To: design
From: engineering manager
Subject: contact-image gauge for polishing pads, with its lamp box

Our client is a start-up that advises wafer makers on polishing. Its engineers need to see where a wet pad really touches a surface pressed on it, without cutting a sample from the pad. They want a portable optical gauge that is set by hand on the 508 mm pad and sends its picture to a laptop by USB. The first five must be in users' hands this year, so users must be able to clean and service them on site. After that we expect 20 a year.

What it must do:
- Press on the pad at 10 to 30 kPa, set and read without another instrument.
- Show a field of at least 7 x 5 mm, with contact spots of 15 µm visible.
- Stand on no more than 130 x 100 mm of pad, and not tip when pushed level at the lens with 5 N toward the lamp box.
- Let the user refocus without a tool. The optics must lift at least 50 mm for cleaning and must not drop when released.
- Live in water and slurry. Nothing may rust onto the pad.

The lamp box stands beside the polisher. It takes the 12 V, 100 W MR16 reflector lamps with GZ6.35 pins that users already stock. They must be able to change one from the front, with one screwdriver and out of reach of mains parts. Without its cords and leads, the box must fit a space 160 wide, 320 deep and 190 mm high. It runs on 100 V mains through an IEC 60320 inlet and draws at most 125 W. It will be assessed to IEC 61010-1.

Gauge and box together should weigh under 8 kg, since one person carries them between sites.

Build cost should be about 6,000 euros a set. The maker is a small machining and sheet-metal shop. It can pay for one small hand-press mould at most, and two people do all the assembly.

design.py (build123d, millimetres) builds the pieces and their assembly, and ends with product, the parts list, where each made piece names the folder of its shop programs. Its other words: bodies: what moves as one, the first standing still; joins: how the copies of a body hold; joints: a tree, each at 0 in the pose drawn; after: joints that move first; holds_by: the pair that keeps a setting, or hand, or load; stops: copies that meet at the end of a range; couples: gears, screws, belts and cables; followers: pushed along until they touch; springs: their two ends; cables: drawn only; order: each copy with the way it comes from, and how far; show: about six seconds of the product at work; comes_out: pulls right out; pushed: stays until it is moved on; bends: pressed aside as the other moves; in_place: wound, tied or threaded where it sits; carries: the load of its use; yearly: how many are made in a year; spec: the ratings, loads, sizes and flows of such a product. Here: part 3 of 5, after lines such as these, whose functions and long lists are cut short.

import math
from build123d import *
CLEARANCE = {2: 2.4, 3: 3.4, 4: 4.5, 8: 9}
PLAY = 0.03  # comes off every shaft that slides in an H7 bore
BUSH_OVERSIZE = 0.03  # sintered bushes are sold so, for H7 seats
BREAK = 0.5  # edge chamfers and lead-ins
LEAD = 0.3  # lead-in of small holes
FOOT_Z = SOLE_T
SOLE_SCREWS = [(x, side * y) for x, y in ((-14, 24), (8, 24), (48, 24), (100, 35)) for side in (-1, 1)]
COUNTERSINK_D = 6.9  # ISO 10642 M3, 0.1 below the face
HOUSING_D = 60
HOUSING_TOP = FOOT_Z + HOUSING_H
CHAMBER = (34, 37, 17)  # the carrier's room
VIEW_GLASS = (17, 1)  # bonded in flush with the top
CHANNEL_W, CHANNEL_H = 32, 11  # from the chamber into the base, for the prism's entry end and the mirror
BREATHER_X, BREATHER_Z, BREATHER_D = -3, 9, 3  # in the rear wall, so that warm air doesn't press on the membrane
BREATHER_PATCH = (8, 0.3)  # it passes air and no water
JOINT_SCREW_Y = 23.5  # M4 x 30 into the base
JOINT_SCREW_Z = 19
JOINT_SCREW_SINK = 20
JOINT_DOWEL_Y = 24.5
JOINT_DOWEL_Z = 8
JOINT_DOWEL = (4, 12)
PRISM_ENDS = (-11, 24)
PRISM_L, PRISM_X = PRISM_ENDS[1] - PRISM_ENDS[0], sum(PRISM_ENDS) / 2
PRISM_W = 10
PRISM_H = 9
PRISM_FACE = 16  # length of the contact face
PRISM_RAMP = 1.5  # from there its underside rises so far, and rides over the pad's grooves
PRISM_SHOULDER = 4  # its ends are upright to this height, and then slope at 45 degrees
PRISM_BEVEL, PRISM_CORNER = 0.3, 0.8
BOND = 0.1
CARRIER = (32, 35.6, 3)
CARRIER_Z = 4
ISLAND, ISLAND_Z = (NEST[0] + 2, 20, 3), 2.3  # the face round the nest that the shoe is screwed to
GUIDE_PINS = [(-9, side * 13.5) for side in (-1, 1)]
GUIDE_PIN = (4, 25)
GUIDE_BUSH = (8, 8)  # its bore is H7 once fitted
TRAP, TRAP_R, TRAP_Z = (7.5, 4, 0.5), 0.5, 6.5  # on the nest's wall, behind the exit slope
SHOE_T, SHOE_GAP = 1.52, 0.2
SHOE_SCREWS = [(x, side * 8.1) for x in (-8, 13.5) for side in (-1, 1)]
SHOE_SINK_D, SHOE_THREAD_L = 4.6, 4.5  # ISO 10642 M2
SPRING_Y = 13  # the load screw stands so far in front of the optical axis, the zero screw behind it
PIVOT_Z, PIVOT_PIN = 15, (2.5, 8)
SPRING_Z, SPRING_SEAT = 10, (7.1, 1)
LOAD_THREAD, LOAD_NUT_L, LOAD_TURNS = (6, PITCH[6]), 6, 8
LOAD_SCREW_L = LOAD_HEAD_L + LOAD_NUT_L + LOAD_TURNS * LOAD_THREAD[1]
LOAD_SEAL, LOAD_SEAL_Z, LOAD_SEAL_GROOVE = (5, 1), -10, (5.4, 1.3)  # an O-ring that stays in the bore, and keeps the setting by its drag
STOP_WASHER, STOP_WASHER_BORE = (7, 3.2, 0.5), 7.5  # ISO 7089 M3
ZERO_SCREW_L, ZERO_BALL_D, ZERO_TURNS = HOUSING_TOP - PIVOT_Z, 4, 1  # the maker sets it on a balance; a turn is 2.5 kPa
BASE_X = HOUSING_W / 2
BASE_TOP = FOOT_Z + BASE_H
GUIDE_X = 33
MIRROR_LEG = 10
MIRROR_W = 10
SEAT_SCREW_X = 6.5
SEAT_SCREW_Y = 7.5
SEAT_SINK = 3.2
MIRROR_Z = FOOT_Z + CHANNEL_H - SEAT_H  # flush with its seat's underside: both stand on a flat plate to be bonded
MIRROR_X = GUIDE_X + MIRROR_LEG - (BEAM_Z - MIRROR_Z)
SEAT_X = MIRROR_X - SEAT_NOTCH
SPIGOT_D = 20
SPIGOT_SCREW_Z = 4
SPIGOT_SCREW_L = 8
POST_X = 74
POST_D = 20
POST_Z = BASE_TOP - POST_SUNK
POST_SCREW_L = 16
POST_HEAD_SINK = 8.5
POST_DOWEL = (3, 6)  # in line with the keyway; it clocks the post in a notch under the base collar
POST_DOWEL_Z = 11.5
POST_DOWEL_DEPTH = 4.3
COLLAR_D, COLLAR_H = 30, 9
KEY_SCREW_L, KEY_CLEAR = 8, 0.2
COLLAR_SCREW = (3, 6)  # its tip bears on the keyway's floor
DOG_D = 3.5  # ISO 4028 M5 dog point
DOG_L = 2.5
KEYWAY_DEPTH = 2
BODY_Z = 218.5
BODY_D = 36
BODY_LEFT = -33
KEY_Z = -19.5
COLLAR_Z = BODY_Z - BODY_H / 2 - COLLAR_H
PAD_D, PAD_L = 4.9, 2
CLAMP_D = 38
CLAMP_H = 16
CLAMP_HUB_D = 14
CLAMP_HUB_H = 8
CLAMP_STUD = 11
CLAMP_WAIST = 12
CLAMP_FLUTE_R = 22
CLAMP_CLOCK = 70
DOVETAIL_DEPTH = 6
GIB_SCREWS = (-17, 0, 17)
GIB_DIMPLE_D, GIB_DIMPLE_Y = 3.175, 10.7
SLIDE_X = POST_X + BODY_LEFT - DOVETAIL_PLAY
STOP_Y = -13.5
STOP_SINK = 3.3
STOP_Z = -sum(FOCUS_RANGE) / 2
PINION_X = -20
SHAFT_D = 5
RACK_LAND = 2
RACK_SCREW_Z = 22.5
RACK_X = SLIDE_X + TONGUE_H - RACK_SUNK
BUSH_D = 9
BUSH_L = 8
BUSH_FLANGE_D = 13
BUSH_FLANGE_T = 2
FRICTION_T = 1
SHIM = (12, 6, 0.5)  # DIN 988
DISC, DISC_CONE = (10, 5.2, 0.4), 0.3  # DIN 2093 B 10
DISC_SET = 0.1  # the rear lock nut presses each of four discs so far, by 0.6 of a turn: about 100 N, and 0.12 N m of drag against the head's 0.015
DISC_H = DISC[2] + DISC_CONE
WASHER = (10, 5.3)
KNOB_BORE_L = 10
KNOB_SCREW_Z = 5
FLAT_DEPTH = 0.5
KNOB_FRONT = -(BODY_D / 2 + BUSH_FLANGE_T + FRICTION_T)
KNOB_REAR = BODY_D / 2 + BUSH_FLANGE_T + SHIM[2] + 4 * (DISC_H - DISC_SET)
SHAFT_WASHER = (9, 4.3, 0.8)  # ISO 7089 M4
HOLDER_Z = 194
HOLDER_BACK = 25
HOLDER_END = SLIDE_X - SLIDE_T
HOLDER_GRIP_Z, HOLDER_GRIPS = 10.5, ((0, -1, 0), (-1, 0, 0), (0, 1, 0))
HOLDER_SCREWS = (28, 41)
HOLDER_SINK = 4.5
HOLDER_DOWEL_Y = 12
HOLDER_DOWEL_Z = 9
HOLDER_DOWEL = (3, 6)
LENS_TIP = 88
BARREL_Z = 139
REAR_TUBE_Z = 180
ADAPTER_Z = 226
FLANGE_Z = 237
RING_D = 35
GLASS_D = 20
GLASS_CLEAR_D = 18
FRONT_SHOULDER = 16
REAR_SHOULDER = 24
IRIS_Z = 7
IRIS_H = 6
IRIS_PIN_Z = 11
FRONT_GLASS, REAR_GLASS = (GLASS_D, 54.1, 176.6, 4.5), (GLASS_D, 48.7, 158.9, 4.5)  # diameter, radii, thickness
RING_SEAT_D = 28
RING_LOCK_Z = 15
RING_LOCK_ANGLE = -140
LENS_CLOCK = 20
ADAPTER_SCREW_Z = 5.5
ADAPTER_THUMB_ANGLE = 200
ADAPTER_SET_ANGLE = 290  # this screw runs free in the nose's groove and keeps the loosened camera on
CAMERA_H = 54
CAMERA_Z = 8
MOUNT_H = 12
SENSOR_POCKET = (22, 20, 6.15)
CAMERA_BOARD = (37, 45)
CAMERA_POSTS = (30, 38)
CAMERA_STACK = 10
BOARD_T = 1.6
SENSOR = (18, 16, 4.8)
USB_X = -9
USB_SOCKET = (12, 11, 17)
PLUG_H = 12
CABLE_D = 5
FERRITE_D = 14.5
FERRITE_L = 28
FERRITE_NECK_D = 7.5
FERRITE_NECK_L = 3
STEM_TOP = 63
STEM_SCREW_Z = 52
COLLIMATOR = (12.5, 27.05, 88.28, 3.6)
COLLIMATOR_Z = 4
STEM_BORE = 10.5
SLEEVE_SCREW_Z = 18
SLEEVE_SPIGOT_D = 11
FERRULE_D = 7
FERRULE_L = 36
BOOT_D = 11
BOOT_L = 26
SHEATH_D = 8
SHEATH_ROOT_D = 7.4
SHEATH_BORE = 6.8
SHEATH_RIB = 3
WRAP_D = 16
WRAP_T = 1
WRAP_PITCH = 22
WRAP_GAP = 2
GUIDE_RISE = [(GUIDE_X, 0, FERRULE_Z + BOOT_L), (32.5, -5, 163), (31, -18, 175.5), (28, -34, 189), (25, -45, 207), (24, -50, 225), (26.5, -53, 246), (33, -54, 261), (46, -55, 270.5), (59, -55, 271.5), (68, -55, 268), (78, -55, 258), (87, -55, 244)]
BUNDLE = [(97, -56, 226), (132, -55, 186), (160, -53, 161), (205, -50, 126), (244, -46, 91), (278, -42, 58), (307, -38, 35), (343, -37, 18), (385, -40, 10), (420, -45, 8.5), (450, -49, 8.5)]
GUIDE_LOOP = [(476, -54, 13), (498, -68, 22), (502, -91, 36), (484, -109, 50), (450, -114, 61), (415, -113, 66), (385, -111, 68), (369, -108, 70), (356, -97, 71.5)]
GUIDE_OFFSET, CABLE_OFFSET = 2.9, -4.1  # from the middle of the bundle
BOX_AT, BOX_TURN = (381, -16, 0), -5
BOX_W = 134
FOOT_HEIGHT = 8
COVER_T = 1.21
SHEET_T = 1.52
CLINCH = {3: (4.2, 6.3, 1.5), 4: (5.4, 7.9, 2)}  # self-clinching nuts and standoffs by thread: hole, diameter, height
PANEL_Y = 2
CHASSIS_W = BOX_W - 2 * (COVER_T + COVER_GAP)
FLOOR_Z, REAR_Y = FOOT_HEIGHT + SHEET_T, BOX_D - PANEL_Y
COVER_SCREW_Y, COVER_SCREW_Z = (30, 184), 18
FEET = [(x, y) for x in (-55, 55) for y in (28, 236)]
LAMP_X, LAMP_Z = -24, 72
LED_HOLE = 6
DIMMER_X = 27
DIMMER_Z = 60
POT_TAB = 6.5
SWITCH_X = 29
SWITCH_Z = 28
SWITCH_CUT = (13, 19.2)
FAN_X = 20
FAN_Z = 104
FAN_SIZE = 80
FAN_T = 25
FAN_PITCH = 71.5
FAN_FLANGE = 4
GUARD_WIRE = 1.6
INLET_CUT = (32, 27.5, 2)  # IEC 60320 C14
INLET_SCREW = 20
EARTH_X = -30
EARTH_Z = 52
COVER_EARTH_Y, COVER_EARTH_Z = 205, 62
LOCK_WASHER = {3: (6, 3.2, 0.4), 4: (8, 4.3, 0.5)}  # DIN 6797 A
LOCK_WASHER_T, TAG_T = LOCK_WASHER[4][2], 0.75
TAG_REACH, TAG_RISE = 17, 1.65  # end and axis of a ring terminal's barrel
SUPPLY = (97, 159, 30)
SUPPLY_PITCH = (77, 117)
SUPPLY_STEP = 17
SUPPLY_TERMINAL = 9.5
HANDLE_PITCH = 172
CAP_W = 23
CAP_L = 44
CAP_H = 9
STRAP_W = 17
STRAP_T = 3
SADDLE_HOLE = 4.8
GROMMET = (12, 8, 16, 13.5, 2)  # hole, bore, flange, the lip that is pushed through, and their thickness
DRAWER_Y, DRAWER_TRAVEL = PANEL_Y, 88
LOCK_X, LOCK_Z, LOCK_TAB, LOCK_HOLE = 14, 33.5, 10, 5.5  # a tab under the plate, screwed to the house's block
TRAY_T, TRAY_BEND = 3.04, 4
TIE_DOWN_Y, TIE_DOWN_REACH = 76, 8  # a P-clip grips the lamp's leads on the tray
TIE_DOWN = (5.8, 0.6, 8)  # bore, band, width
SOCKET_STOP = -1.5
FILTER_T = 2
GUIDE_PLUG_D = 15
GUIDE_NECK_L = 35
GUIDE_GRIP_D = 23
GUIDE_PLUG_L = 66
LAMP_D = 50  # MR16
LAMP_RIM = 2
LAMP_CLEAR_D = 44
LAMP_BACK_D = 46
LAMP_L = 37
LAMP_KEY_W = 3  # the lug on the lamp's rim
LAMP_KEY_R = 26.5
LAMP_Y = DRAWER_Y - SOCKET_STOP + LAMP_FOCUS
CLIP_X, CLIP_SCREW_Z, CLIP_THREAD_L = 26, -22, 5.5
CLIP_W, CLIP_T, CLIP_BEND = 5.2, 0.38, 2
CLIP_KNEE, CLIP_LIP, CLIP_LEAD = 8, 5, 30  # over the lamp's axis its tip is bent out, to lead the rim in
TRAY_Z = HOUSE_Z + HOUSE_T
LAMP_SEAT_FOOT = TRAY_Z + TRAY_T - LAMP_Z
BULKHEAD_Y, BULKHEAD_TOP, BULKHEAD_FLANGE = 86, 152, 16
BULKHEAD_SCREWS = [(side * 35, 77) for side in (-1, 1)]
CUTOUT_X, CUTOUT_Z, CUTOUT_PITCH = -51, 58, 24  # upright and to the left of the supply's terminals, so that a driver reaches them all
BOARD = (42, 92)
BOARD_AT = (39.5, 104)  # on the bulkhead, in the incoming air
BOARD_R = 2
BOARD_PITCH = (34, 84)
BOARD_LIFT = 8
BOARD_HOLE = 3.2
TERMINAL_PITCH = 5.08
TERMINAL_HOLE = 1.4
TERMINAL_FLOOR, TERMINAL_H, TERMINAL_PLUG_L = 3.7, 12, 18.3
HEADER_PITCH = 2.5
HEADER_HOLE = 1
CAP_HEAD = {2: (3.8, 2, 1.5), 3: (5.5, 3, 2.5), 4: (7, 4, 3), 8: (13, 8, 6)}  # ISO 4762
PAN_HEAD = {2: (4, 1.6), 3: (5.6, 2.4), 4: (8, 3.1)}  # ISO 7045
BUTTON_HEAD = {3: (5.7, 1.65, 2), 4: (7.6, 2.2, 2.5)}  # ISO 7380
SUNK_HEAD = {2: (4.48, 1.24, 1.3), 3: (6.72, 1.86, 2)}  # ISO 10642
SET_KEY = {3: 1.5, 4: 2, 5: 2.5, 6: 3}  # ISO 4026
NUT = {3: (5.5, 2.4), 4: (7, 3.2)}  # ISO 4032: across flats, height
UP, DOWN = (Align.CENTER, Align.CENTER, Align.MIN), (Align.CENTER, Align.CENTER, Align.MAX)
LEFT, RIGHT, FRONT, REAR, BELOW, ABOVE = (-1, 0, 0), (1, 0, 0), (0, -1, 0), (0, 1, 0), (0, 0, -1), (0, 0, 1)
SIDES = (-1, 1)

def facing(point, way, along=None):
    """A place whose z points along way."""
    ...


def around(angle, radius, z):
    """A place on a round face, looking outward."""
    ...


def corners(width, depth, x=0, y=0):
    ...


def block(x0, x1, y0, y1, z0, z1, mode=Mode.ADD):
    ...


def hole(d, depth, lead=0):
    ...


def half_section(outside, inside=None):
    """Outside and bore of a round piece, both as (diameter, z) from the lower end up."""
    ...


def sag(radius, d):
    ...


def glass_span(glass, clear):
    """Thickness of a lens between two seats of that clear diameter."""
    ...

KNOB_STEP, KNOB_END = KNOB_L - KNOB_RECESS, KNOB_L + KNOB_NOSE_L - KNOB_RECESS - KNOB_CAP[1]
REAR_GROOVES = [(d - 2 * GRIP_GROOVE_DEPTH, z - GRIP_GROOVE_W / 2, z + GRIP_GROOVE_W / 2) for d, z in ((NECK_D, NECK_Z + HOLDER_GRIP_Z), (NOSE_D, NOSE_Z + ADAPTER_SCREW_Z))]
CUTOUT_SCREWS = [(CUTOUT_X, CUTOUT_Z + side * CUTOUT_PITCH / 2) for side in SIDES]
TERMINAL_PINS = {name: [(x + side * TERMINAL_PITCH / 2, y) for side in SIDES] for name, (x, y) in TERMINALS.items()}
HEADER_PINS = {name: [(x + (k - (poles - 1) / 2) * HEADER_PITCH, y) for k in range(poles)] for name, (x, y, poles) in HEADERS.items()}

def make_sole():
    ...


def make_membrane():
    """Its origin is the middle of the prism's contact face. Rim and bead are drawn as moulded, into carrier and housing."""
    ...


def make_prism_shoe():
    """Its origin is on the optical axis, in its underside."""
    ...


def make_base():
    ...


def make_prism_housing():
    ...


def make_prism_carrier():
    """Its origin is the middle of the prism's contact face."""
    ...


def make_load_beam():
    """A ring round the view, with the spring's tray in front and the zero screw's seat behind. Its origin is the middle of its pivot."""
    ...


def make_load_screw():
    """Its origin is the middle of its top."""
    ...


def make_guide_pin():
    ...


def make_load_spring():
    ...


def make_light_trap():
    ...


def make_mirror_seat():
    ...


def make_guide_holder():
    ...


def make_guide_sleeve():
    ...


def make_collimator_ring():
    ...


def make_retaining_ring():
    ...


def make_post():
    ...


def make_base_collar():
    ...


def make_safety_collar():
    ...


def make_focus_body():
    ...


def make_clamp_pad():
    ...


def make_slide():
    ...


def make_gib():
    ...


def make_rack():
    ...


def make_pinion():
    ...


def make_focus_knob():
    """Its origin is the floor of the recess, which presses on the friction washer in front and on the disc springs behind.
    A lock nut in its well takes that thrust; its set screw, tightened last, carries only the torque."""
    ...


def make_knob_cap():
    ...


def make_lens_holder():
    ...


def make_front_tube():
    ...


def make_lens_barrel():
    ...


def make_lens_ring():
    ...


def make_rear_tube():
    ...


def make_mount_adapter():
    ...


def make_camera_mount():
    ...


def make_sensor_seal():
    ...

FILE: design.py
def make_lamp_clip():
    """A leaf that the lamp's rim lifts by 0.3, for 4 N; its foot stands on the tray and keeps it upright. It is drawn unloaded, into the rim."""
    with BuildPart() as clip:
        with BuildSketch(Plane.YZ):
            with BuildLine():
                leaf = Line((LAMP_SEAT_FOOT + BOND, CLIP_T / 2), (CLIP_KNEE, CLIP_T / 2))
                knee = JernArc(leaf @ 1, leaf % 1, CLIP_BEND + CLIP_T / 2, CLIP_LEAD)
                PolarLine(knee @ 1, CLIP_LIP, CLIP_LEAD)
            trace(line_width=CLIP_T)
        extrude(amount=CLIP_W / 2, both=True)
        with Locations((0, CLIP_SCREW_Z, CLIP_T)):
            hole(CLEARANCE[3], CLIP_T)
    return clip.part


def make_dimmer_board():
    with BuildPart() as board:
        with BuildSketch():
            RectangleRounded(*BOARD, BOARD_R)
            for places, d in ((corners(*BOARD_PITCH), BOARD_HOLE), (sum(TERMINAL_PINS.values(), []), TERMINAL_HOLE), (sum(HEADER_PINS.values(), []), HEADER_HOLE)):
                with Locations(*places):
                    Circle(d / 2, mode=Mode.SUBTRACT)
        extrude(amount=BOARD_T)
    return board.part


# ---- Bought parts ----

def screw(d, length, head, key=0, top=0):
    """A shank toward -z under a head given as (diameter, z); without a key it has a cross recess."""
    with BuildPart() as part:
        with BuildSketch(Plane.XZ):
            Polygon(*half_section([(0.77 * d, -length), (d, 0.12 * d - length), *head]), align=None)
        revolve(axis=Axis.Z)
        with BuildSketch(Plane.XY.offset(top)):
            if key:
                RegularPolygon(key / 2, 6, major_radius=False)
            else:
                Rectangle(0.9 * d, 0.22 * d)
                Rectangle(0.22 * d, 0.9 * d)
        extrude(amount=-0.42 * d, mode=Mode.SUBTRACT)
    return part.part


def cap_screw(d, length):
    wide, high, key = CAP_HEAD[d]
    return screw(d, length, [(d, 0), (wide, 0), (wide, 0.9 * high), (0.9 * wide, high)], key, high)


def pan_screw(d, length):
    wide, high = PAN_HEAD[d]
    return screw(d, length, [(d, 0), (wide, 0), (wide, 0.45 * high), (0.85 * wide, 0.8 * high), (0.6 * wide, high)], 0, high)


def button_screw(d, length):
    wide, high, key = BUTTON_HEAD[d]
    return screw(d, length, [(d, 0), (wide, 0), (wide, 0.15 * high), (0.8 * wide, 0.65 * high), (0.45 * wide, high)], key, high)


def sunk_screw(d, length):
    wide, high, key = SUNK_HEAD[d]
    return screw(d, length, [(d, -high), (wide, 0)], key)


def set_screw(d, length):
    return screw(d, length, [(d, 0)], SET_KEY[d])


def dog_screw(length):
    with BuildPart() as part:
        add(set_screw(5, length - DOG_L))
        with Locations((0, 0, DOG_L - length)):
            Cylinder(DOG_D / 2, DOG_L, align=DOWN)
    return part.part


def make_zero_screw():
    with BuildPart() as part:
        add(set_screw(LOAD_THREAD[0], ZERO_SCREW_L - ZERO_BALL_D / 4))
        with Locations((0, 0, ZERO_BALL_D / 2 - ZERO_SCREW_L)):
            Sphere(ZERO_BALL_D / 2)
    return part.part


def o_ring(bore, cord):
    with BuildPart() as ring:
        Torus((bore + cord) / 2, cord / 2)
    return ring.part


def make_breather():
    with BuildPart() as patch:
        Cylinder(BREATHER_PATCH[0] / 2, BREATHER_PATCH[1], align=UP)
    return patch.part


def make_thumb_screw():
    with BuildPart() as part:
        with BuildSketch():
            Circle(3.25)
            with PolarLocations(3.3, 16):
                Circle(0.3, mode=Mode.SUBTRACT)
        extrude(amount=3)
        Cylinder(1.5, 6, align=DOWN)
        chamfer(part.edges().group_by(Axis.Z)[0], 0.35)
    return part.part


def nut(d):
    with BuildPart() as part:
        with BuildSketch():
            RegularPolygon(NUT[d][0] / 2, 6, major_radius=False)
            Circle(d / 2, mode=Mode.SUBTRACT)
        extrude(amount=NUT[d][1])
    return part.part


def make_lock_nut():
    """ISO 10511 M4."""
    with BuildPart() as part:
        add(nut(4))
        with Locations((0, 0, NUT[4][1])):
            Cone(3.3, 2.8, 1.8, align=UP)
        Hole(2)
    return part.part


def clinch_nut(d):
    shank, wide, high = CLINCH[d]
    with BuildPart() as part:
        Cylinder(wide / 2, high, align=UP)
        Cylinder(shank / 2, 0.9, align=DOWN)
        Hole(d / 2)
    return part.part


def dowel(d, length):
    with BuildPart() as part:
        Cylinder(d / 2, length, align=UP)
        chamfer(part.edges().filter_by(GeomType.CIRCLE), d / 10)
    return part.part


def sleeve(d, bore, length):
    with BuildPart() as part:
        Cylinder(d / 2, length, align=UP)
        Cylinder(bore / 2, length, align=UP, mode=Mode.SUBTRACT)
    return part.part


def make_pinion_bush():
    with BuildPart() as bush:
        Cylinder((BUSH_D + BUSH_OVERSIZE) / 2, BUSH_L - BUSH_FLANGE_T, align=DOWN)
        Cylinder(BUSH_FLANGE_D / 2, BUSH_FLANGE_T, align=UP)
        Hole(SHAFT_D / 2)
        rims = bush.edges().filter_by(GeomType.CIRCLE).group_by(Axis.Z)
        chamfer(rims[0] + rims[-1], 0.3)
    return bush.part


def make_disc_spring():
    """Unloaded, with its outer edge on z = 0."""
    with BuildPart() as disc:
        with BuildSketch(Plane.XZ):
            Polygon((DISC[0] / 2, 0), (DISC[0] / 2, DISC[2]), (DISC[1] / 2, DISC_H), (DISC[1] / 2, DISC_CONE), align=None)
        revolve(axis=Axis.Z)
    return disc.part


def make_clamp_knob():
    with BuildPart() as knob:
        with BuildSketch(Plane.XY.offset(CLAMP_HUB_H)) as lobes:
            Circle(CLAMP_D / 2)
            with PolarLocations(CLAMP_WAIST + CLAMP_FLUTE_R, 3, CLAMP_CLOCK):
                Circle(CLAMP_FLUTE_R, mode=Mode.SUBTRACT)
            fillet(lobes.vertices(), 4)
        extrude(amount=CLAMP_H)
        fillet(knob.edges().filter_by(Plane.XY), 2)
        Cylinder(CLAMP_HUB_D / 2, CLAMP_HUB_H, align=UP)
        Cylinder(3, CLAMP_STUD, align=DOWN)
        chamfer(knob.edges().group_by(Axis.Z)[0], 0.6)
    return knob.part


def make_dove_prism():
    """Light that runs level into a slope meets the contact face at 73 degrees. The slopes lie inside the seal, and no edge outside it is sharp."""
    left, right = [[(side * PRISM_FACE / 2, 0), (end, PRISM_RAMP), (end, PRISM_SHOULDER), (end - side * (PRISM_H - PRISM_SHOULDER), PRISM_H)] for side, end in zip(SIDES, PRISM_ENDS)]
    with BuildPart() as prism:
        with BuildSketch(Plane.XZ):
            Polygon(*right, *left[::-1], align=None)
        extrude(amount=PRISM_W / 2, both=True)
        chamfer([edge for edge in prism.edges() if edge.center().Z < PRISM_RAMP - LEAD and abs(edge.center().Y) > 1], PRISM_BEVEL)
        with BuildSketch() as plan:
            with Locations((PRISM_X, 0)):
                Rectangle(PRISM_L, PRISM_W)
            chamfer(plan.vertices(), PRISM_CORNER)
        extrude(amount=PRISM_H, mode=Mode.INTERSECT)
    return prism.part


def make_view_glass():
    with BuildPart() as glass:
        Cylinder(VIEW_GLASS[0] / 2, VIEW_GLASS[1], align=DOWN)
    return glass.part


def make_fold_mirror():
    with BuildPart() as prism:
        with BuildSketch(Plane.XZ):
            Polygon((-MIRROR_LEG, 0), (0, 0), (0, MIRROR_LEG), align=None)
        extrude(amount=MIRROR_W / 2, both=True)
    return prism.part


def achromat(glass, clear):
    """A cemented doublet; its crown rests on a seat of that clear diameter at z = 0."""
    d, crown, flint, thick = glass
    low = -sag(crown, clear)
    with BuildPart() as lens:
        with BuildSketch(Plane.XZ):
            with BuildLine():
                below = ThreePointArc(*[(r, low + sag(crown, 2 * r)) for r in (0, d / 4, d / 2)])
                above = ThreePointArc(*[(r, low + thick - sag(flint, 2 * r)) for r in (0, d / 4, d / 2)])
                Line(below @ 0, above @ 0)
                Line(below @ 1, above @ 1)
            make_face()
        revolve(axis=Axis.Z)
    return lens.part


def make_heat_filter():
    with BuildPart() as glass:
        Cylinder(GLASS_D / 2, FILTER_T, align=DOWN)
    return glass.part


def make_iris_housing():
    with BuildPart() as housing:
        with BuildSketch(Plane.XZ):
            Polygon(*half_section([(GLASS_D, 0), (GLASS_D, IRIS_H)], [(14, 0), (14, 1.8), (11, 1.8), (11, 2.2), (18.7, 2.2), (18.7, 5.7), (14, 5.7), (14, IRIS_H)]), align=None)
        revolve(axis=Axis.Z)
        block(-GLASS_D, GLASS_D, -GLASS_D, -6, 2.7, 5.3, Mode.SUBTRACT)
    return housing.part


def make_iris_blade_ring():
    with BuildPart() as ring:
        with Locations((0, 0, 2.25)):
            add(sleeve(18.6, 12.5, 3.4))
        with Locations(facing((0, -GLASS_D / 2, IRIS_PIN_Z - IRIS_Z), FRONT)):
            hole(2.3, 3.2)
    return ring.part


def camera_board(parts):
    """One board of the stack, with its parts as (x, y, length, width, height); a negative height hangs below."""
    with BuildPart() as board:
        with BuildSketch():
            RectangleRounded(*CAMERA_BOARD, 1.5)
            with GridLocations(*CAMERA_POSTS, 2, 2):
                Circle(1.1, mode=Mode.SUBTRACT)
        extrude(amount=BOARD_T)
        for x, y, length, width, height in parts:
            block(x - length / 2, x + length / 2, y - width / 2, y + width / 2, BOARD_T * (height > 0), BOARD_T * (height > 0) + height)
    return board.part


def make_sensor_board():
    return camera_board([(0, 0, *SENSOR[:2], -SENSOR[2]), (0, 18, 20, 4, CAMERA_STACK), (-6, -4, 9, 9, 1.2), (8, -6, 7, 5, 1.2), (0, -16, 6, 3, 2.5)])


def make_control_board():
    return camera_board([(0, -18, 20, 4, CAMERA_STACK), (-4, 2, 17, 17, 1.6), (12, 2, 8, 14, 1.2), (0, 17, 5, 3.2, 1.2), (0, -4, 10, 10, -1.4)])


def make_power_board():
    with BuildPart() as board:
        add(camera_board([(USB_X, 0, *USB_SOCKET), (7, 10, 6, 6, 3), (7, 0, 5, 4, 1.5), (7, -10, 6, 6, 3), (-6, 14, 7, 4, 2.8), (-6, -14, 7, 4, 2.8)]))
        block(USB_X - 3.98, USB_X + 3.98, -3.63, 3.63, BOARD_T + USB_SOCKET[2] - 9, BOARD_T + USB_SOCKET[2], Mode.SUBTRACT)  # USB series B, between its spring fingers
    return board.part


def make_camera_standoff():
    with BuildPart() as standoff:
        with BuildSketch():
            RegularPolygon(2, 6, major_radius=False)
        extrude(amount=CAMERA_STACK)
        Cylinder(1, 5, align=DOWN)
        with Locations((0, 0, CAMERA_STACK)):
            hole(2, 5)
    return standoff.part


def make_camera_plug():
    with BuildPart() as plug:
        block(-4, 4, -3.65, 3.65, -9.5, 0)  # USB series B
        with BuildSketch():
            RectangleRounded(13.5, 12, 4)
        extrude(amount=2)
        with BuildSketch(Plane.XY.offset(2)):
            RectangleRounded(11.5, 11, 3.5)
        with BuildSketch(Plane.XY.offset(PLUG_H)):
            RectangleRounded(10, 9.5, 3.5)
        loft()
        with Locations(facing((0, -6, PLUG_H / 2 + 1), FRONT)):  # dimple for the thumb
            hole(4, 1.4)
    return plug.part


def make_host_plug():
    with BuildPart() as plug:
        with BuildSketch():
            RectangleRounded(8, 16, 2.4)
        extrude(amount=22)
        block(-2.25, 2.25, -6, 6, 22, 34)  # USB series A
        block(0, 1.95, -5.7, 5.7, 25, 34, Mode.SUBTRACT)
    return plug.part


def make_ferrite():
    with BuildPart() as ferrite:
        Cylinder(FERRITE_D / 2, FERRITE_L)
        fillet(ferrite.edges().filter_by(GeomType.CIRCLE), 2.5)
        Cylinder(FERRITE_NECK_D / 2, FERRITE_L + 2 * FERRITE_NECK_L)
        Hole(CABLE_D / 2 + 0.1)
    return ferrite.part


def make_guide_ferrule():
    with BuildPart() as ferrule:
        with BuildSketch(Plane.XZ):
            Polygon(*half_section([(FERRULE_D - 1, -FERRULE_L), (FERRULE_D - PLAY, BREAK - FERRULE_L), (FERRULE_D - PLAY, 0), (BOOT_D, 0), (BOOT_D, BOOT_L - BREAK), (BOOT_D - 1, BOOT_L)]), align=None)
        revolve(axis=Axis.Z)
    return ferrule.part


def make_guide_plug():
    with BuildPart() as plug:
        with BuildSketch(Plane.XZ):
            Polygon(*half_section([(GUIDE_PLUG_D - 1, 0), (GUIDE_PLUG_D - PLAY, BREAK), (GUIDE_PLUG_D - PLAY, GUIDE_NECK_L - 4), (GUIDE_GRIP_D, GUIDE_NECK_L + 3),
                                   (GUIDE_GRIP_D, GUIDE_PLUG_L - 1), (GUIDE_GRIP_D - 2, GUIDE_PLUG_L)]), align=None)
        revolve(axis=Axis.Z)
    return plug.part


BOX = Location(BOX_AT, (0, 0, BOX_TURN))
SOCKET = BOX * facing((LAMP_X, DRAWER_Y, LAMP_Z), FRONT, RIGHT)
LAMP = BOX * facing((LAMP_X, LAMP_Y, LAMP_Z), REAR, LEFT)


def in_box(point):
    return (BOX * Pos(point)).position


def box_way(way):
    return in_box(way) - BOX.position


def bundle_frame(path, share):
    """Point on the bundle's middle, its heading, and the way from cable to light guide."""
    heading = path % share
    return path @ share, heading, Vector(-heading.Z, 0, heading.X).normalized()


def beside_bundle(offset, count):
    path = Edge.make_spline(BUNDLE)
    return [(point + across * offset, heading) for point, heading, across in (bundle_frame(path, k / count) for k in range(count + 1))]


def guide_path():
    end = (SOCKET * Pos(0, 0, SOCKET_STOP + GUIDE_PLUG_L)).position
    return Edge.make_spline(GUIDE_RISE + [point for point, heading in beside_bundle(GUIDE_OFFSET, 16)] + GUIDE_LOOP + [end], tangents=[ABOVE, box_way(REAR)], scale=False)


def make_guide_sheath():
    """Interlocked hose of steel strip round the fibre bundle, lying as it is laid."""
    path, outside, inside, across = guide_path(), [], [], Vector(RIGHT)
    count = 4 * round(path.length / SHEATH_RIB / 2)
    for k in range(count + 1):
        point, heading = path @ (k / count), path % (k / count)
        across = (across - heading * across.dot(heading)).normalized()
        wrapped = BUNDLE[0][0] + 10 < point.X < BUNDLE[-1][0] - 10 and point.Y > -70
        if not wrapped or k % 4 == 0:
            outside.append(Edge.make_circle((SHEATH_ROOT_D if k % 2 else SHEATH_D) / 2, Plane(point, across, heading)))
        if k % (4 if wrapped else 2) == 0:
            inside.append(Edge.make_circle(SHEATH_BORE / 2, Plane(point, across, heading)))
    rings = outside + inside[::-1]
    with BuildPart() as sheath:
        add(Solid(Shell([Face.make_surface_from_curves(a, b) for a, b in zip(rings, rings[1:] + rings[:1])])).fix(), clean=False)
    return sheath.part


def make_spiral_wrap():
    path, steps = Edge.make_spline(BUNDLE), 12
    band, turns = WRAP_PITCH - WRAP_GAP, int(path.length / WRAP_PITCH) - 1
    rails = []
    for shift, radius in ((0, WRAP_D / 2), (band, WRAP_D / 2), (band, WRAP_D / 2 - WRAP_T), (0, WRAP_D / 2 - WRAP_T)):
        points = []
        for k in range(turns * steps + 1):
            point, heading, across = bundle_frame(path, (k * WRAP_PITCH / steps + shift) / path.length)
            points.append(point + across.rotate(Axis((0, 0, 0), heading), -360 * k / steps) * radius)
        rails.append(Edge.make_spline(points, parameters=list(range(len(points)))))
    faces = [Face.make_surface_from_curves(a, b) for a, b in zip(rails, rails[1:] + rails[:1])]
    faces += [Face.make_surface_from_curves(Edge.make_line(rails[0] @ end, rails[1] @ end), Edge.make_line(rails[3] @ end, rails[2] @ end)) for end in (0, 1)]
    with BuildPart() as wrap:
        add(Solid(Shell(faces)).fix())
    return wrap.part


def make_cable_tie():
    with BuildPart() as tie:
        with BuildSketch():
            for grow, mode in ((1.1, Mode.ADD), (0.1, Mode.SUBTRACT)):
                with Locations(((SHEATH_D + CABLE_D) / 2 - SHEATH_D / 2 + 0.2, 0)):
                    SlotOverall(SHEATH_D + CABLE_D + 0.4 + 2 * grow, SHEATH_D + 2 * grow, mode=mode)
        extrude(amount=1.25, both=True)
        block(-1, 3.5, SHEATH_D / 2 + 0.5, SHEATH_D / 2 + 4, -2.2, 2.2)
    return tie.part


def make_lamp():
    with BuildPart() as lamp:
        with BuildSketch(Plane.XZ):
            with BuildLine():
                Polyline((LAMP_CLEAR_D / 2, 0), (LAMP_D / 2, 0), (LAMP_D / 2, LAMP_RIM), (LAMP_BACK_D / 2, LAMP_RIM))
                ThreePointArc((LAMP_BACK_D / 2, LAMP_RIM), (18.5, 17), (8, 27))
                Polyline((8, 27), (7, LAMP_L), (0, LAMP_L), (0, 9), (3, 10), (4, 13), (4, 26), (6, 26))
                ThreePointArc((6, 26), (17, 16), (LAMP_CLEAR_D / 2, 0))
            make_face()
        revolve(axis=Axis.Z)
        block(-LAMP_KEY_W / 2, LAMP_KEY_W / 2, LAMP_D / 2 - 1, LAMP_KEY_R, 0, 1.2)
        with Locations(*[(side * 3.175, 0, LAMP_L) for side in SIDES]):  # GZ6.35
            Cylinder(0.5, 7, align=UP)
    return lamp.part


def make_lamp_holder():
    with BuildPart() as holder:
        Cylinder(8.5, 10, align=UP)
        chamfer(holder.edges().filter_by(GeomType.CIRCLE), 0.8)
        with Locations(*[(side * 3.175, 0, 0) for side in SIDES]):  # GZ6.35
            Cylinder(0.5, 8, align=UP, mode=Mode.SUBTRACT)
    return holder.part


def make_lead_clip():
    """The leads run along x through its loop; its lining is left out."""
    bore, band, width = TIE_DOWN
    with BuildPart() as clip:
        with BuildSketch(Plane.YZ):
            Rectangle(TIE_DOWN_REACH + width / 2, 2 * band, align=(Align.MAX, Align.MIN))
            with Locations((0, bore / 2 + band)):
                Circle(bore / 2 + band)
                Circle(bore / 2, mode=Mode.SUBTRACT)
        extrude(amount=width / 2, both=True)
        fillet(clip.edges().filter_by(Axis.Z).group_by(Axis.Y)[0], 3)
        with Locations((0, -TIE_DOWN_REACH, 2 * band)):
            hole(CLEARANCE[3], 2 * band)
    return clip.part


def make_thermal_cutout():
    with BuildPart() as cutout:
        with BuildSketch():
            SlotCenterToCenter(CUTOUT_PITCH, 8)
            with GridLocations(CUTOUT_PITCH, 0, 2, 1):
                Circle(CLEARANCE[3] / 2, mode=Mode.SUBTRACT)
        extrude(amount=0.7)
        Cylinder(8.5, 2.1, align=UP)
        Cylinder(7.5, 11, align=UP)
        for side in SIDES:
            block(side * 5.6, side * 6.4, -3.15, 3.15, 11, 20)
    return cutout.part


SUPPLY_POLES = {name: -SUPPLY[0] / 2 + 3 + (k + 0.5) * SUPPLY_TERMINAL for k, name in enumerate(("L", "N", "FG", "V-", "V- spare", "V+", "V+ spare"))}


def make_power_supply():
    """Without the clear flap over its terminals."""
    width, length, height = SUPPLY
    front = -length / 2
    with BuildPart() as supply:
        block(-width / 2, width / 2, front + SUPPLY_STEP, length / 2, 0, height)
        block(-width / 2, width / 2, front, length / 2, 0, 1.5)
        for x in SUPPLY_POLES.values():
            block(x - SUPPLY_TERMINAL / 2, x + SUPPLY_TERMINAL / 2, front + 2, front + SUPPLY_STEP, 0, height - 5)
            block(x - 4, x + 4, front, front + SUPPLY_STEP - 1, height - 13, height, Mode.SUBTRACT)
            with Locations((x, front + SUPPLY_STEP / 2, height - 13)):
                Cylinder(3.3, 3.5, align=UP)
        with Locations((0, SUPPLY_STEP / 2, height)):
            with GridLocations(8, 8, 10, 16):
                hole(5, 1)
        with Locations(*[facing((x, y, 0), BELOW) for x, y in corners(*SUPPLY_PITCH)]):
            hole(3, 4.2)
    return supply.part


def make_fan_frame():
    with BuildPart() as frame:
        with BuildSketch(Plane.XY, Plane.XY.offset(FAN_T - FAN_FLANGE)):
            RectangleRounded(FAN_SIZE, FAN_SIZE, 3.5)
        extrude(amount=FAN_FLANGE)
        with GridLocations(FAN_PITCH, FAN_PITCH, 2, 2):  # ribbed corners, which bear the screws
            Cylinder(3.8, FAN_T, align=UP)
            Cylinder(2.15, FAN_T, align=UP, mode=Mode.SUBTRACT)
        Cylinder(FAN_SIZE / 2 - 0.2, FAN_T, align=UP)
        Cylinder(FAN_SIZE / 2 - 1.8, FAN_T, align=UP, mode=Mode.SUBTRACT)
        Cylinder(17.5, 3, align=UP)
        with PolarLocations(28, 4):
            Box(22.5, 4.2, 3, align=UP)
        Cylinder(1.5, 16, align=UP)
    return frame.part


def make_fan_rotor():
    with BuildPart() as blade:
        for radius, lean in ((16, 48), (36, 30)):
            with BuildSketch(Plane((radius, 0, 14), (0, math.cos(math.radians(lean)), math.sin(math.radians(lean))), RIGHT)):
                Rectangle(20 if radius < 20 else 17, 1.2)
        loft()
    with BuildPart() as rotor:
        with Locations((0, 0, 3.4)):
            Cylinder(17.5, FAN_T - 5, align=UP)
        fillet(rotor.edges().group_by(Axis.Z)[-1], 1.4)
        with PolarLocations(0, 7):
            add(blade.part)
        Cylinder(1.53, 16, align=UP, mode=Mode.SUBTRACT)
    return rotor.part


def make_fan_guard():
    """Its wires are drawn square."""
    with BuildPart() as guard:
        with BuildSketch():
            for radius in (38, 31, 24, 17, 10):
                Circle(radius + GUARD_WIRE / 2)
                Circle(radius - GUARD_WIRE / 2, mode=Mode.SUBTRACT)
            with PolarLocations(0, 2, 45, 180):
                Rectangle(FAN_PITCH * math.sqrt(2), GUARD_WIRE)
            with GridLocations(FAN_PITCH, FAN_PITCH, 2, 2):
                Circle(CLEARANCE[4] / 2 + GUARD_WIRE)
                Circle(CLEARANCE[4] / 2, mode=Mode.SUBTRACT)
        extrude(amount=GUARD_WIRE)
    return guard.part


def grommet(panel):
    seat, bore, wide, lip, flange = GROMMET
    with BuildPart() as part:
        Cylinder(wide / 2, flange, align=UP)
        with Locations((0, 0, -panel)):
            Cylinder(lip / 2, flange, align=DOWN)
        fillet(part.edges().filter_by(GeomType.CIRCLE).sort_by(Axis.Z)[::3], flange / 2)
        Cylinder(seat / 2, panel, align=DOWN)
        Hole(bore / 2)
    return part.part


def make_wire_saddle():
    """Wires run along y through its latched loop; two barbs snap under the floor."""
    post = SADDLE_HOLE / 2 - 0.1
    with BuildPart() as saddle:
        with BuildSketch(Plane.XZ):
            RectangleRounded(10, 11.5, 1, align=(Align.CENTER, Align.MIN))
            with Locations((0, 3)):
                RectangleRounded(7, 7, 1, align=(Align.CENTER, Align.MIN), mode=Mode.SUBTRACT)
        extrude(amount=2.5, both=True)
        with BuildSketch(Plane.XZ):
            Polygon((-post, 0), (-post, -SHEET_T), (-post - 0.5, -SHEET_T), (-1.2, -5.5), (1.2, -5.5), (post + 0.5, -SHEET_T), (post, -SHEET_T), (post, 0), align=None)
            Rectangle(2, 4.5, align=(Align.CENTER, Align.MAX), mode=Mode.SUBTRACT)
        extrude(amount=0.65, both=True)
    return saddle.part


INLET_TABS = {"L": (-7, 3), "N": (7, 3), "E": (0, 7)}


def make_mains_inlet():
    with BuildPart() as inlet:
        with BuildSketch():
            Polygon(*[(i * x, j * y) for i, j, order in ((1, 1, 1), (-1, 1, -1), (-1, -1, 1), (1, -1, -1)) for x, y in ((25, 3.5), (15.5, 18))[::order]], align=None)
        extrude(amount=3)
        with BuildSketch():
            RectangleRounded(INLET_CUT[1] - 0.4, INLET_CUT[0] - 0.4, INLET_CUT[2] + 0.3)
        extrude(amount=-24)
        with BuildSketch(Plane.XY.offset(3)):
            Polygon((-12.3, -3.3), (12.3, -3.3), (12.3, 8.3), (7.3, 13.3), (-7.3, 13.3), (-12.3, 8.3), align=None)
        extrude(amount=-16.5, mode=Mode.SUBTRACT)
        for x, y in INLET_TABS.values():
            block(x - 1, x + 1, y - 2, y + 2, -14, 1.5)
            block(x - 0.4, x + 0.4, y - 2.4, y + 2.4, -32, -24)
        block(-12, 12, -14.2, -6.2, 2, 3, Mode.SUBTRACT)  # fuse drawer
        with Locations(*[(side * INLET_SCREW, 0, 3) for side in SIDES]):
            hole(CLEARANCE[3], 3, (SUNK_HEAD[3][0] - CLEARANCE[3]) / 2)
    return inlet.part


SWITCH_TABS = (-7, 0, 7)
NEUTRAL_TAB, LOAD_TAB, LINE_TAB = range(3)  # from below; the rocker's lamp lies between the middle tab and the neutral one


def make_switch_housing():
    width, length = SWITCH_CUT
    with BuildPart() as housing:
        with BuildSketch():
            RectangleRounded(21, 15, 1)
        extrude(amount=2)
        Box(length - 0.3, width - 0.3, 12.5, align=DOWN)
        with BuildSketch(Plane.XZ):  # snaps behind the panel
            Polygon((length / 2 - 0.2, -SHEET_T), (length / 2 - 0.2, -8), (length / 2 + 0.5, -SHEET_T), align=None)
            mirror(about=Plane.YZ)
        extrude(amount=2.8, both=True)
        block(-8.45, 8.45, -5.65, 5.65, -4.6, 2, Mode.SUBTRACT)
        with Locations(Location((0, 0, 1), (90, 0, 0))):
            Cylinder(0.65, width - 0.8, mode=Mode.SUBTRACT)
        for x in SWITCH_TABS:
            block(x - 0.4, x + 0.4, -2.4, 2.4, -20, -12.5)
    return housing.part


def make_switch_rocker():
    with BuildPart() as rocker:
        with BuildSketch(Plane.XZ):
            Circle(8.3)
            Polygon((0, 1.3), (-8.3, 2.8), (-8.3, -2), (8.3, -2), (8.3, 2.8), align=None, mode=Mode.INTERSECT)
        extrude(amount=5.5, both=True)
        Cylinder(0.6, SWITCH_CUT[0] - 0.9, rotation=(90, 0, 0))
    return rocker.part


POT_LUGS, POT_SHAFT_L = (-5, 0, 5), 15


def make_pot_body():
    with BuildPart() as body:
        Cylinder(8.25, 8.5, align=DOWN)
        block(-7, 7, -12.5, 0, -3.3, -1.9)
        for x in POT_LUGS:
            block(x - 1.1, x + 1.1, -12.5, -10.5, -13, -3.3)
        Cylinder(3.5, 5, align=UP)
        block(POT_TAB - 0.45, POT_TAB + 0.45, -1, 1, 0, 1.4)
        with Locations((0, 0, 5)):
            hole(6.1, 6.5)
    return body.part


def make_pot_shaft():
    with BuildPart() as shaft:
        with Locations((0, 0, POT_SHAFT_L)):
            Cylinder(3, POT_SHAFT_L + 1.4, align=DOWN)
        block(-3, 3, -3, -1.5, 6, POT_SHAFT_L, Mode.SUBTRACT)
    return shaft.part


def make_pot_nut():
    with BuildPart() as part:
        with BuildSketch():
            RegularPolygon(5, 6, major_radius=False)
            Circle(3.5, mode=Mode.SUBTRACT)
        extrude(amount=2)
    return part.part


def make_dimmer_knob():
    with BuildPart() as knob:
        Cylinder(8.5, 16, align=UP)
        chamfer(knob.edges().group_by(Axis.Z)[-1], 0.6)
        with BuildSketch(Plane.XY.offset(1.5)):
            with PolarLocations(8.5, 24, 7.5):
                Rectangle(0.6, 0.6, rotation=45)
        extrude(amount=12, mode=Mode.SUBTRACT)
        with Locations(facing((0, 0, 0), BELOW)):
            hole(12.5, 2.7)
            hole(6.06, 13)
        with Locations(facing((0, -8.5, 6), FRONT)):
            hole(3, 8.5)
        block(-0.4, 0.4, 3.4, 8.5, 15.7, 16, Mode.SUBTRACT)  # pointer
    return knob.part


def make_indicator():
    with BuildPart() as lamp:
        with BuildSketch(Plane.XZ):
            Polygon(*half_section([(LED_HOLE - 0.4, -10), (LED_HOLE - 0.4, -6), (LED_HOLE + 0.6, -SHEET_T), (LED_HOLE - 0.1, -SHEET_T), (LED_HOLE - 0.1, 0), (7.5, 0), (7.5, 0.6), (5, 1), (4, 2.2), (2, 2.8)]), align=None)
        revolve(axis=Axis.Z)
        for side in SIDES:  # leaves two snap fingers
            block(side * 1.2, side * LED_HOLE, -LED_HOLE, LED_HOLE, -10, -SHEET_T, Mode.SUBTRACT)
        Cylinder(LED_HOLE / 2 - 0.7, 10, align=DOWN)
        with Locations(*[(side * HEADER_PITCH / 2, 0, -10) for side in SIDES]):
            Box(0.6, 0.6, 5, align=DOWN)
    return lamp.part


def make_terminal_block():
    """An upright header with two pins along x."""
    with BuildPart() as terminal:
        block(-TERMINAL_PITCH - 1, TERMINAL_PITCH + 1, -3.8, 4.8, 0, TERMINAL_H)
        block(-TERMINAL_PITCH, TERMINAL_PITCH, -2.8, 3.6, TERMINAL_FLOOR, TERMINAL_H, Mode.SUBTRACT)
        with GridLocations(TERMINAL_PITCH, 0, 2, 1):
            Cylinder(0.6, 3.9, align=DOWN)
            Cylinder(0.5, TERMINAL_H - 1, align=UP)
    return terminal.part


def make_terminal_plug():
    """Its origin is the header's. The wires enter at its end, and its screws face +y."""
    end = TERMINAL_FLOOR + TERMINAL_PLUG_L
    with BuildPart() as plug:
        block(-TERMINAL_PITCH, TERMINAL_PITCH, -2.8, 3.6, TERMINAL_FLOOR, TERMINAL_H)
        block(-TERMINAL_PITCH, TERMINAL_PITCH, -4.2, 10.8, TERMINAL_H, end)
        chamfer(plug.edges().filter_by(Axis.X).group_by(Axis.Y)[-1], 1.5)
        with GridLocations(TERMINAL_PITCH, 0, 2, 1):
            Cylinder(0.5, TERMINAL_H - 0.5, align=UP, mode=Mode.SUBTRACT)
            with Locations((0, 0, end)):
                Box(3.4, 4, 7, align=DOWN, mode=Mode.SUBTRACT)
            with Locations(facing((0, 10.8, end - 5), REAR)):
                hole(3.8, 2)
    return plug.part


def header(poles):
    with BuildPart() as plug:
        Box((poles - 1) * HEADER_PITCH + 4.9, 5.75, 7, align=UP)
        Box((poles - 1) * HEADER_PITCH + 3.2, 4.1, 9.8, align=UP)
        with GridLocations(HEADER_PITCH, 0, poles, 1):
            Box(0.64, 0.64, 3.4, align=DOWN)
    return plug.part


def make_ring_terminal():
    with BuildPart() as terminal:
        with BuildSketch():
            Circle(4)
            Rectangle(7, 2.8, align=(Align.MIN, Align.CENTER))
            Circle(2.15, mode=Mode.SUBTRACT)
        extrude(amount=TAG_T)
        with BuildSketch(Plane.YZ.offset(6.5)):
            with Locations((0, TAG_RISE)):
                Circle(2.15)
        extrude(amount=TAG_REACH - 6.5)
    return terminal.part


def lock_washer(d):
    wide, bore, thick = LOCK_WASHER[d]
    with BuildPart() as washer:
        with BuildSketch():
            Circle(wide / 2)
            Circle(bore / 2, mode=Mode.SUBTRACT)
            with PolarLocations(wide / 2, 8):
                Rectangle(0.2 * wide, 0.15 * wide, mode=Mode.SUBTRACT)
        extrude(amount=thick)
    return washer.part


def earth_stud(length):
    with BuildPart() as stud:
        Cylinder(2, length, align=UP)
        chamfer(stud.edges().group_by(Axis.Z)[-1], 0.45)
    return stud.part


def make_rubber_foot():
    with BuildPart() as foot:
        Cone(6.25, 7.5, FOOT_HEIGHT, align=DOWN)
        fillet(foot.edges().group_by(Axis.Z)[0], 0.9)
        with Locations(facing((0, 0, -FOOT_HEIGHT), BELOW)):
            hole(6.8, FOOT_HEIGHT - 2.2)
            hole(3.3, FOOT_HEIGHT)
    return foot.part


def make_handle_cap():
    """Open toward +y, where the strap comes out."""
    with BuildPart() as cap:
        Box(CAP_W, CAP_L, CAP_H, align=UP)
        fillet(cap.edges().group_by(Axis.Z)[-1], 1.5)
        block(-STRAP_W / 2 - 0.5, STRAP_W / 2 + 0.5, 3 - CAP_L / 2, CAP_L, 0, CAP_H - 2.5, Mode.SUBTRACT)
        Cylinder(4, CAP_H, align=UP)
        Hole(CLEARANCE[4] / 2)
    return cap.part


def make_handle_strap():
    with BuildPart() as strap:
        with BuildSketch():
            RectangleRounded(STRAP_W, HANDLE_PITCH + 34, 3)
            with GridLocations(0, HANDLE_PITCH + 8, 1, 2):
                SlotCenterToCenter(8, 8.2, rotation=90, mode=Mode.SUBTRACT)
        extrude(amount=STRAP_T)
        chamfer(strap.faces().sort_by(Axis.Z)[-1].outer_wire().edges(), 0.8)
    return strap.part


# ---- Places ----

LOAD, ZERO = [Pos(0, side * SPRING_Y, HOUSING_TOP) for side in SIDES]
BODY = Pos(POST_X, 0, BODY_Z)
SHAFT = facing((POST_X + PINION_X, 0, BODY_Z), REAR)
KNOBS = [facing((POST_X + PINION_X, y, BODY_Z), way, BELOW) for y, way in ((KNOB_FRONT, FRONT), (KNOB_REAR, REAR))]
GIB_X, PAD_X = POST_X + BODY_LEFT + DOVETAIL_DEPTH / 2, POST_X + (POST_D - PLAY) / 2
DOG_Y = POST_D / 2 - KEYWAY_DEPTH

COLLIMATOR_SEAT = BASE_TOP + COLLIMATOR_Z - glass_span(COLLIMATOR, STEM_BORE)
BARREL = Pos(0, 0, BARREL_Z) * Rot(0, 0, LENS_CLOCK)
RING_LOCK = BARREL * around(RING_LOCK_ANGLE, RING_SEAT_D / 2 - PLAY + 6, RING_LOCK_Z)
CAMERA_LOCK = around(ADAPTER_THUMB_ANGLE, REAR_GROOVES[1][0] / 2 + 6, ADAPTER_Z + ADAPTER_SCREW_Z)
CAMERA_BOTTOM = FLANGE_Z + CAMERA_Z
BOARD_Z = [CAMERA_BOTTOM + MOUNT_H + k * (CAMERA_STACK + BOARD_T) for k in range(3)]
PLUG_Z = CAMERA_BOTTOM + CAMERA_H + 0.3
TIE_WAY, TIE_ACROSS = Vector(22, 0, -29).normalized(), Vector(-0.58, 0.68, -0.44)
POT = BOX * facing((DIMMER_X, PANEL_Y + SHEET_T, DIMMER_Z), FRONT, RIGHT)
SWITCH = BOX * facing((SWITCH_X, PANEL_Y, SWITCH_Z), FRONT)
FAN = BOX * facing((FAN_X, REAR_Y - SHEET_T, FAN_Z), FRONT, RIGHT)
EARTH = BOX * facing((EARTH_X, REAR_Y, EARTH_Z), FRONT)
COVER_EARTH = BOX * facing((BOX_W / 2, COVER_EARTH_Y, COVER_EARTH_Z), LEFT)
# On each stud a toothed washer, the terminals and a nut; the inlet's earth has a nut to itself. Each as (stud, height, angles of the terminals)
EARTH_STACKS = [(EARTH, SHEET_T, (0,)), (EARTH, SHEET_T + LOCK_WASHER_T + TAG_T + NUT[4][1], (90, -90)), (COVER_EARTH, COVER_T, (0,))]
CLINCH_NUTS = [*[BOX * Pos(x, y, FLOOR_Z) for x, y in FEET],
               *[BOX * facing((side * (CHASSIS_W / 2 - SHEET_T), y, COVER_SCREW_Z), (-side, 0, 0)) for side in SIDES for y in COVER_SCREW_Y],
               *[BOX * Pos(x, y, FLOOR_Z + SHEET_T) for x, y in BULKHEAD_SCREWS],
               *[BOX * facing((x, BULKHEAD_Y, z), FRONT) for x, z in CUTOUT_SCREWS]]
CUTOUT = BOX * facing((CUTOUT_X, BULKHEAD_Y + SHEET_T, CUTOUT_Z), REAR)
LEAD_CLIP, LOCK = BOX * Pos(LAMP_X, TIE_DOWN_Y, TRAY_Z + TRAY_T), BOX * facing((LAMP_X + LOCK_X, DRAWER_Y, LOCK_Z), FRONT)
DIMMER_Y = BULKHEAD_Y + SHEET_T - BOARD_LIFT - BOARD_T
DIMMER = BOX * facing((BOARD_AT[0], DIMMER_Y, BOARD_AT[1]), FRONT, RIGHT)

if __name__ == "__main__":
    assembly = Compound(children=[
        Pos(0, 0, FOOT_Z) * make_base(),  # Base-1
        Pos(0, 0, 0) * make_sole(),  # Sole-1
        Pos(0, 0, 0) * make_membrane(),  # Membrane-1
        *[facing((x, y, (COUNTERSINK_D - SUNK_HEAD[3][0]) / 2), BELOW) * sunk_screw(3, 8) for x, y in SOLE_SCREWS],  # Sole screw
        Pos(0, 0, FOOT_Z) * make_prism_housing(),  # Prism housing-1
        Pos(0, 0, HOUSING_TOP) * make_view_glass(),  # View glass-1
        *[facing((JOINT_SCREW_SINK - BASE_X, side * JOINT_SCREW_Y, FOOT_Z + JOINT_SCREW_Z), LEFT) * cap_screw(4, 30) for side in SIDES],  # Housing screw
        *[facing((BASE_X - JOINT_DOWEL[1] / 2, side * JOINT_DOWEL_Y, FOOT_Z + JOINT_DOWEL_Z), RIGHT) * dowel(*JOINT_DOWEL) for side in SIDES],  # Housing dowel
        *[Pos(x, y, FOOT_Z + CHAMBER[2]) * sleeve(GUIDE_BUSH[0] + BUSH_OVERSIZE, GUIDE_PIN[0], GUIDE_BUSH[1]) for x, y in GUIDE_PINS],  # Guide bush
        facing((BREATHER_X, HOUSING_D / 2, FOOT_Z + BREATHER_Z), REAR) * make_breather(),  # Breather-1
        Pos(0, 0, 0) * make_prism_carrier(),  # Prism carrier-1
        facing((PRISM_ENDS[0] - BOND, 0, TRAP_Z), RIGHT, REAR) * make_light_trap(),  # Light trap-1
        Pos(0, 0, 0) * make_dove_prism(),  # Dove prism-1
        Pos(0, 0, ISLAND_Z - SHOE_T) * make_prism_shoe(),  # Prism shoe-1
        *[facing((x, y, ISLAND_Z - SHOE_T + (SHOE_SINK_D - SUNK_HEAD[2][0]) / 2), BELOW) * sunk_screw(2, 5) for x, y in SHOE_SCREWS],  # Shoe screw
        *[Pos(x, y, CARRIER_Z) * make_guide_pin() for x, y in GUIDE_PINS],  # Guide pin
        Pos(0, 0, PIVOT_Z) * make_load_beam(),  # Load beam-1
        *[facing((side * CARRIER[0] / 2, 0, PIVOT_Z), (-side, 0, 0)) * dowel(*PIVOT_PIN) for side in SIDES],  # Pivot pin
        Pos(0, -SPRING_Y, SPRING_Z) * make_load_spring(),  # Load spring-1
        LOAD * make_load_screw(),  # Load screw-1
        LOAD * Pos(0, 0, LOAD_SEAL_Z) * o_ring(*LOAD_SEAL),  # Load seal-1
        LOAD * facing((0, 0, -LOAD_SCREW_L), BELOW) * sleeve(*STOP_WASHER),  # Stop washer-1
        LOAD * facing((0, 0, -LOAD_SCREW_L - STOP_WASHER[2]), BELOW) * cap_screw(3, 5),  # Washer screw-1
        ZERO * make_zero_screw(),  # Zero screw-1
        Pos(SEAT_X, 0, FOOT_Z + CHANNEL_H) * make_mirror_seat(),  # Mirror seat-1
        Pos(MIRROR_X, 0, MIRROR_Z) * make_fold_mirror(),  # Fold mirror-1
        *[facing((SEAT_X + SEAT_SCREW_X, side * SEAT_SCREW_Y, MIRROR_Z + SEAT_SINK), BELOW) * cap_screw(3, 12) for side in SIDES],  # Mirror screw
        Pos(GUIDE_X, 0, BASE_TOP) * make_guide_holder(),  # Guide holder-1
        facing((GUIDE_X, SPIGOT_D / 2 - FLAT_DEPTH + SPIGOT_SCREW_L, BASE_TOP - SPIGOT_SCREW_Z), REAR) * set_screw(4, SPIGOT_SCREW_L),  # Spigot screw-1
        Pos(GUIDE_X, 0, COLLIMATOR_SEAT) * achromat(COLLIMATOR, STEM_BORE),  # Collimator-1
        facing((GUIDE_X, 0, COLLIMATOR_SEAT), BELOW) * make_collimator_ring(),  # Collimator ring-1
        Pos(GUIDE_X, 0, BASE_TOP + STEM_TOP) * make_guide_sleeve(),  # Guide sleeve-1
        *[facing((GUIDE_X, -(d - PLAY) / 2 - 3, BASE_TOP + z), FRONT) * set_screw(3, 3) for d, z in ((SLEEVE_SPIGOT_D, STEM_SCREW_Z), (FERRULE_D, STEM_TOP + SLEEVE_SCREW_Z))],  # Stem screw
        Pos(POST_X, 0, POST_Z) * make_post(),  # Post-1
        facing((POST_X, POST_D / 2 - POST_DOWEL_DEPTH, POST_Z + POST_DOWEL_Z), REAR) * dowel(*POST_DOWEL),  # Post dowel-1
        facing((POST_X, 0, FOOT_Z + POST_HEAD_SINK), BELOW) * cap_screw(8, POST_SCREW_L),  # Post screw-1
        Pos(POST_X, 0, BASE_TOP) * make_base_collar(),  # Base collar-1
        Pos(POST_X, 0, COLLAR_Z) * make_safety_collar(),  # Safety collar-1
        facing((POST_X, DOG_Y + COLLAR_SCREW[1], COLLAR_Z + COLLAR_H / 2), REAR) * set_screw(*COLLAR_SCREW),  # Collar screw-1
        BODY * make_focus_body(),  # Focus body-1
        BODY * facing((0, DOG_Y + KEY_CLEAR + KEY_SCREW_L, KEY_Z), REAR) * dog_screw(KEY_SCREW_L),  # Key screw-1
        facing((PAD_X, 0, BODY_Z), RIGHT) * make_clamp_pad(),  # Clamp pad-1
        facing((PAD_X + PAD_L + CLAMP_STUD, 0, BODY_Z), RIGHT) * make_clamp_knob(),  # Clamp knob-1
        Pos(GIB_X, 0, BODY_Z) * make_gib(),  # Gib-1
        *[facing((GIB_X, GIB_DIMPLE_Y + 6, BODY_Z + z), REAR) * set_screw(3, 6) for z in GIB_SCREWS],  # Gib screw
        *[BODY * facing((PINION_X, side * BODY_D / 2, 0), (0, side, 0)) * make_pinion_bush() for side in SIDES],  # Pinion bush
        SHAFT * make_pinion(),  # Pinion-1
        SHAFT * Pos(0, 0, KNOB_FRONT) * sleeve(*WASHER, FRICTION_T),  # Friction washer-1
        SHAFT * Pos(0, 0, BODY_D / 2 + BUSH_FLANGE_T) * sleeve(*SHIM),  # Shim ring-1
        *[SHAFT * facing((0, 0, KNOB_REAR - 2 * (DISC_H - DISC_SET) + (pair + side) * DISC_H), (0, 0, -side)) * make_disc_spring() for pair in SIDES for side in SIDES],  # Disc spring
        *[place * make_focus_knob() for place in KNOBS],  # Focus knob
        *[place * facing((SHAFT_D / 2 - FLAT_DEPTH + 8, 0, KNOB_SCREW_Z), RIGHT) * set_screw(3, 8) for place in KNOBS],  # Knob screw
        *[place * Pos(0, 0, KNOB_BORE_L) * sleeve(*SHAFT_WASHER) for place in KNOBS],  # Knob washer
        *[place * Pos(0, 0, KNOB_BORE_L + SHAFT_WASHER[2]) * make_lock_nut() for place in KNOBS],  # Knob nut
        *[place * Pos(0, 0, KNOB_END) * make_knob_cap() for place in KNOBS],  # Knob cap
        Pos(SLIDE_X, 0, BODY_Z) * make_slide(),  # Slide-1
        Pos(RACK_X, 0, BODY_Z) * make_rack(),  # Rack-1
        *[facing((RACK_X + RACK_LAND, 0, BODY_Z + side * RACK_SCREW_Z), RIGHT) * cap_screw(2, 6) for side in SIDES],  # Rack screw
        facing((HOLDER_END + STOP_SINK, STOP_Y, BODY_Z + STOP_Z), LEFT) * cap_screw(3, 6),  # Stop screw-1
        Pos(0, 0, HOLDER_Z) * make_lens_holder(),  # Lens holder-1
        *[facing((HOLDER_BACK + HOLDER_SINK, 0, HOLDER_Z + z), LEFT) * cap_screw(4, 10) for z in HOLDER_SCREWS],  # Holder screw
        *[facing((HOLDER_END - HOLDER_DOWEL[1] / 2, side * HOLDER_DOWEL_Y, HOLDER_Z + HOLDER_DOWEL_Z), RIGHT) * dowel(*HOLDER_DOWEL) for side in SIDES],  # Holder dowel
        *[facing(Vector(way) * (REAR_GROOVES[0][0] / 2 + 5) + Vector(0, 0, HOLDER_Z + HOLDER_GRIP_Z), way) * set_screw(3, 5) for way in HOLDER_GRIPS],  # Lens screw
        Pos(0, 0, LENS_TIP) * make_front_tube(),  # Front tube-1
        facing((0, 0, LENS_TIP + FRONT_SHOULDER), BELOW) * achromat(FRONT_GLASS, GLASS_CLEAR_D),  # Front achromat-1
        facing((0, 0, LENS_TIP + FRONT_SHOULDER - glass_span(FRONT_GLASS, GLASS_CLEAR_D)), BELOW) * make_retaining_ring(),  # Retaining ring-1
        BARREL * make_lens_barrel(),  # Lens barrel-1
        BARREL * Pos(0, 0, REAR_SHOULDER) * achromat(REAR_GLASS, GLASS_CLEAR_D),  # Rear achromat-1
        BARREL * Pos(0, 0, REAR_SHOULDER + glass_span(REAR_GLASS, GLASS_CLEAR_D)) * make_retaining_ring(),  # Retaining ring-2
        BARREL * Pos(0, 0, IRIS_Z) * make_iris_housing(),  # Iris housing-1
        BARREL * Pos(0, 0, IRIS_Z) * make_iris_blade_ring(),  # Iris blade ring-1
        BARREL * make_lens_ring(),  # Lens ring-1
        BARREL * around(-90, RING_D / 2, IRIS_PIN_Z) * cap_screw(2, 10),  # Iris screw-1
        RING_LOCK * make_thumb_screw(),  # Thumb screw-1
        Pos(0, 0, REAR_TUBE_Z) * make_rear_tube(),  # Rear tube-1
        Pos(0, 0, ADAPTER_Z) * Rot(0, 0, ADAPTER_THUMB_ANGLE) * make_mount_adapter(),  # Mount adapter-1
        CAMERA_LOCK * make_thumb_screw(),  # Thumb screw-2
        around(ADAPTER_SET_ANGLE, REAR_GROOVES[1][0] / 2 + KEY_CLEAR + 4, ADAPTER_Z + ADAPTER_SCREW_Z) * set_screw(3, 4),  # Adapter screw-1
        Pos(0, 0, FLANGE_Z) * make_camera_mount(),  # Camera mount-1
        Pos(0, 0, BOARD_Z[0] - SENSOR_POCKET[2]) * make_sensor_seal(),  # Sensor seal-1
        Pos(0, 0, BOARD_Z[0]) * make_sensor_board(),  # Sensor board-1
        Pos(0, 0, BOARD_Z[1]) * make_control_board(),  # Control board-1
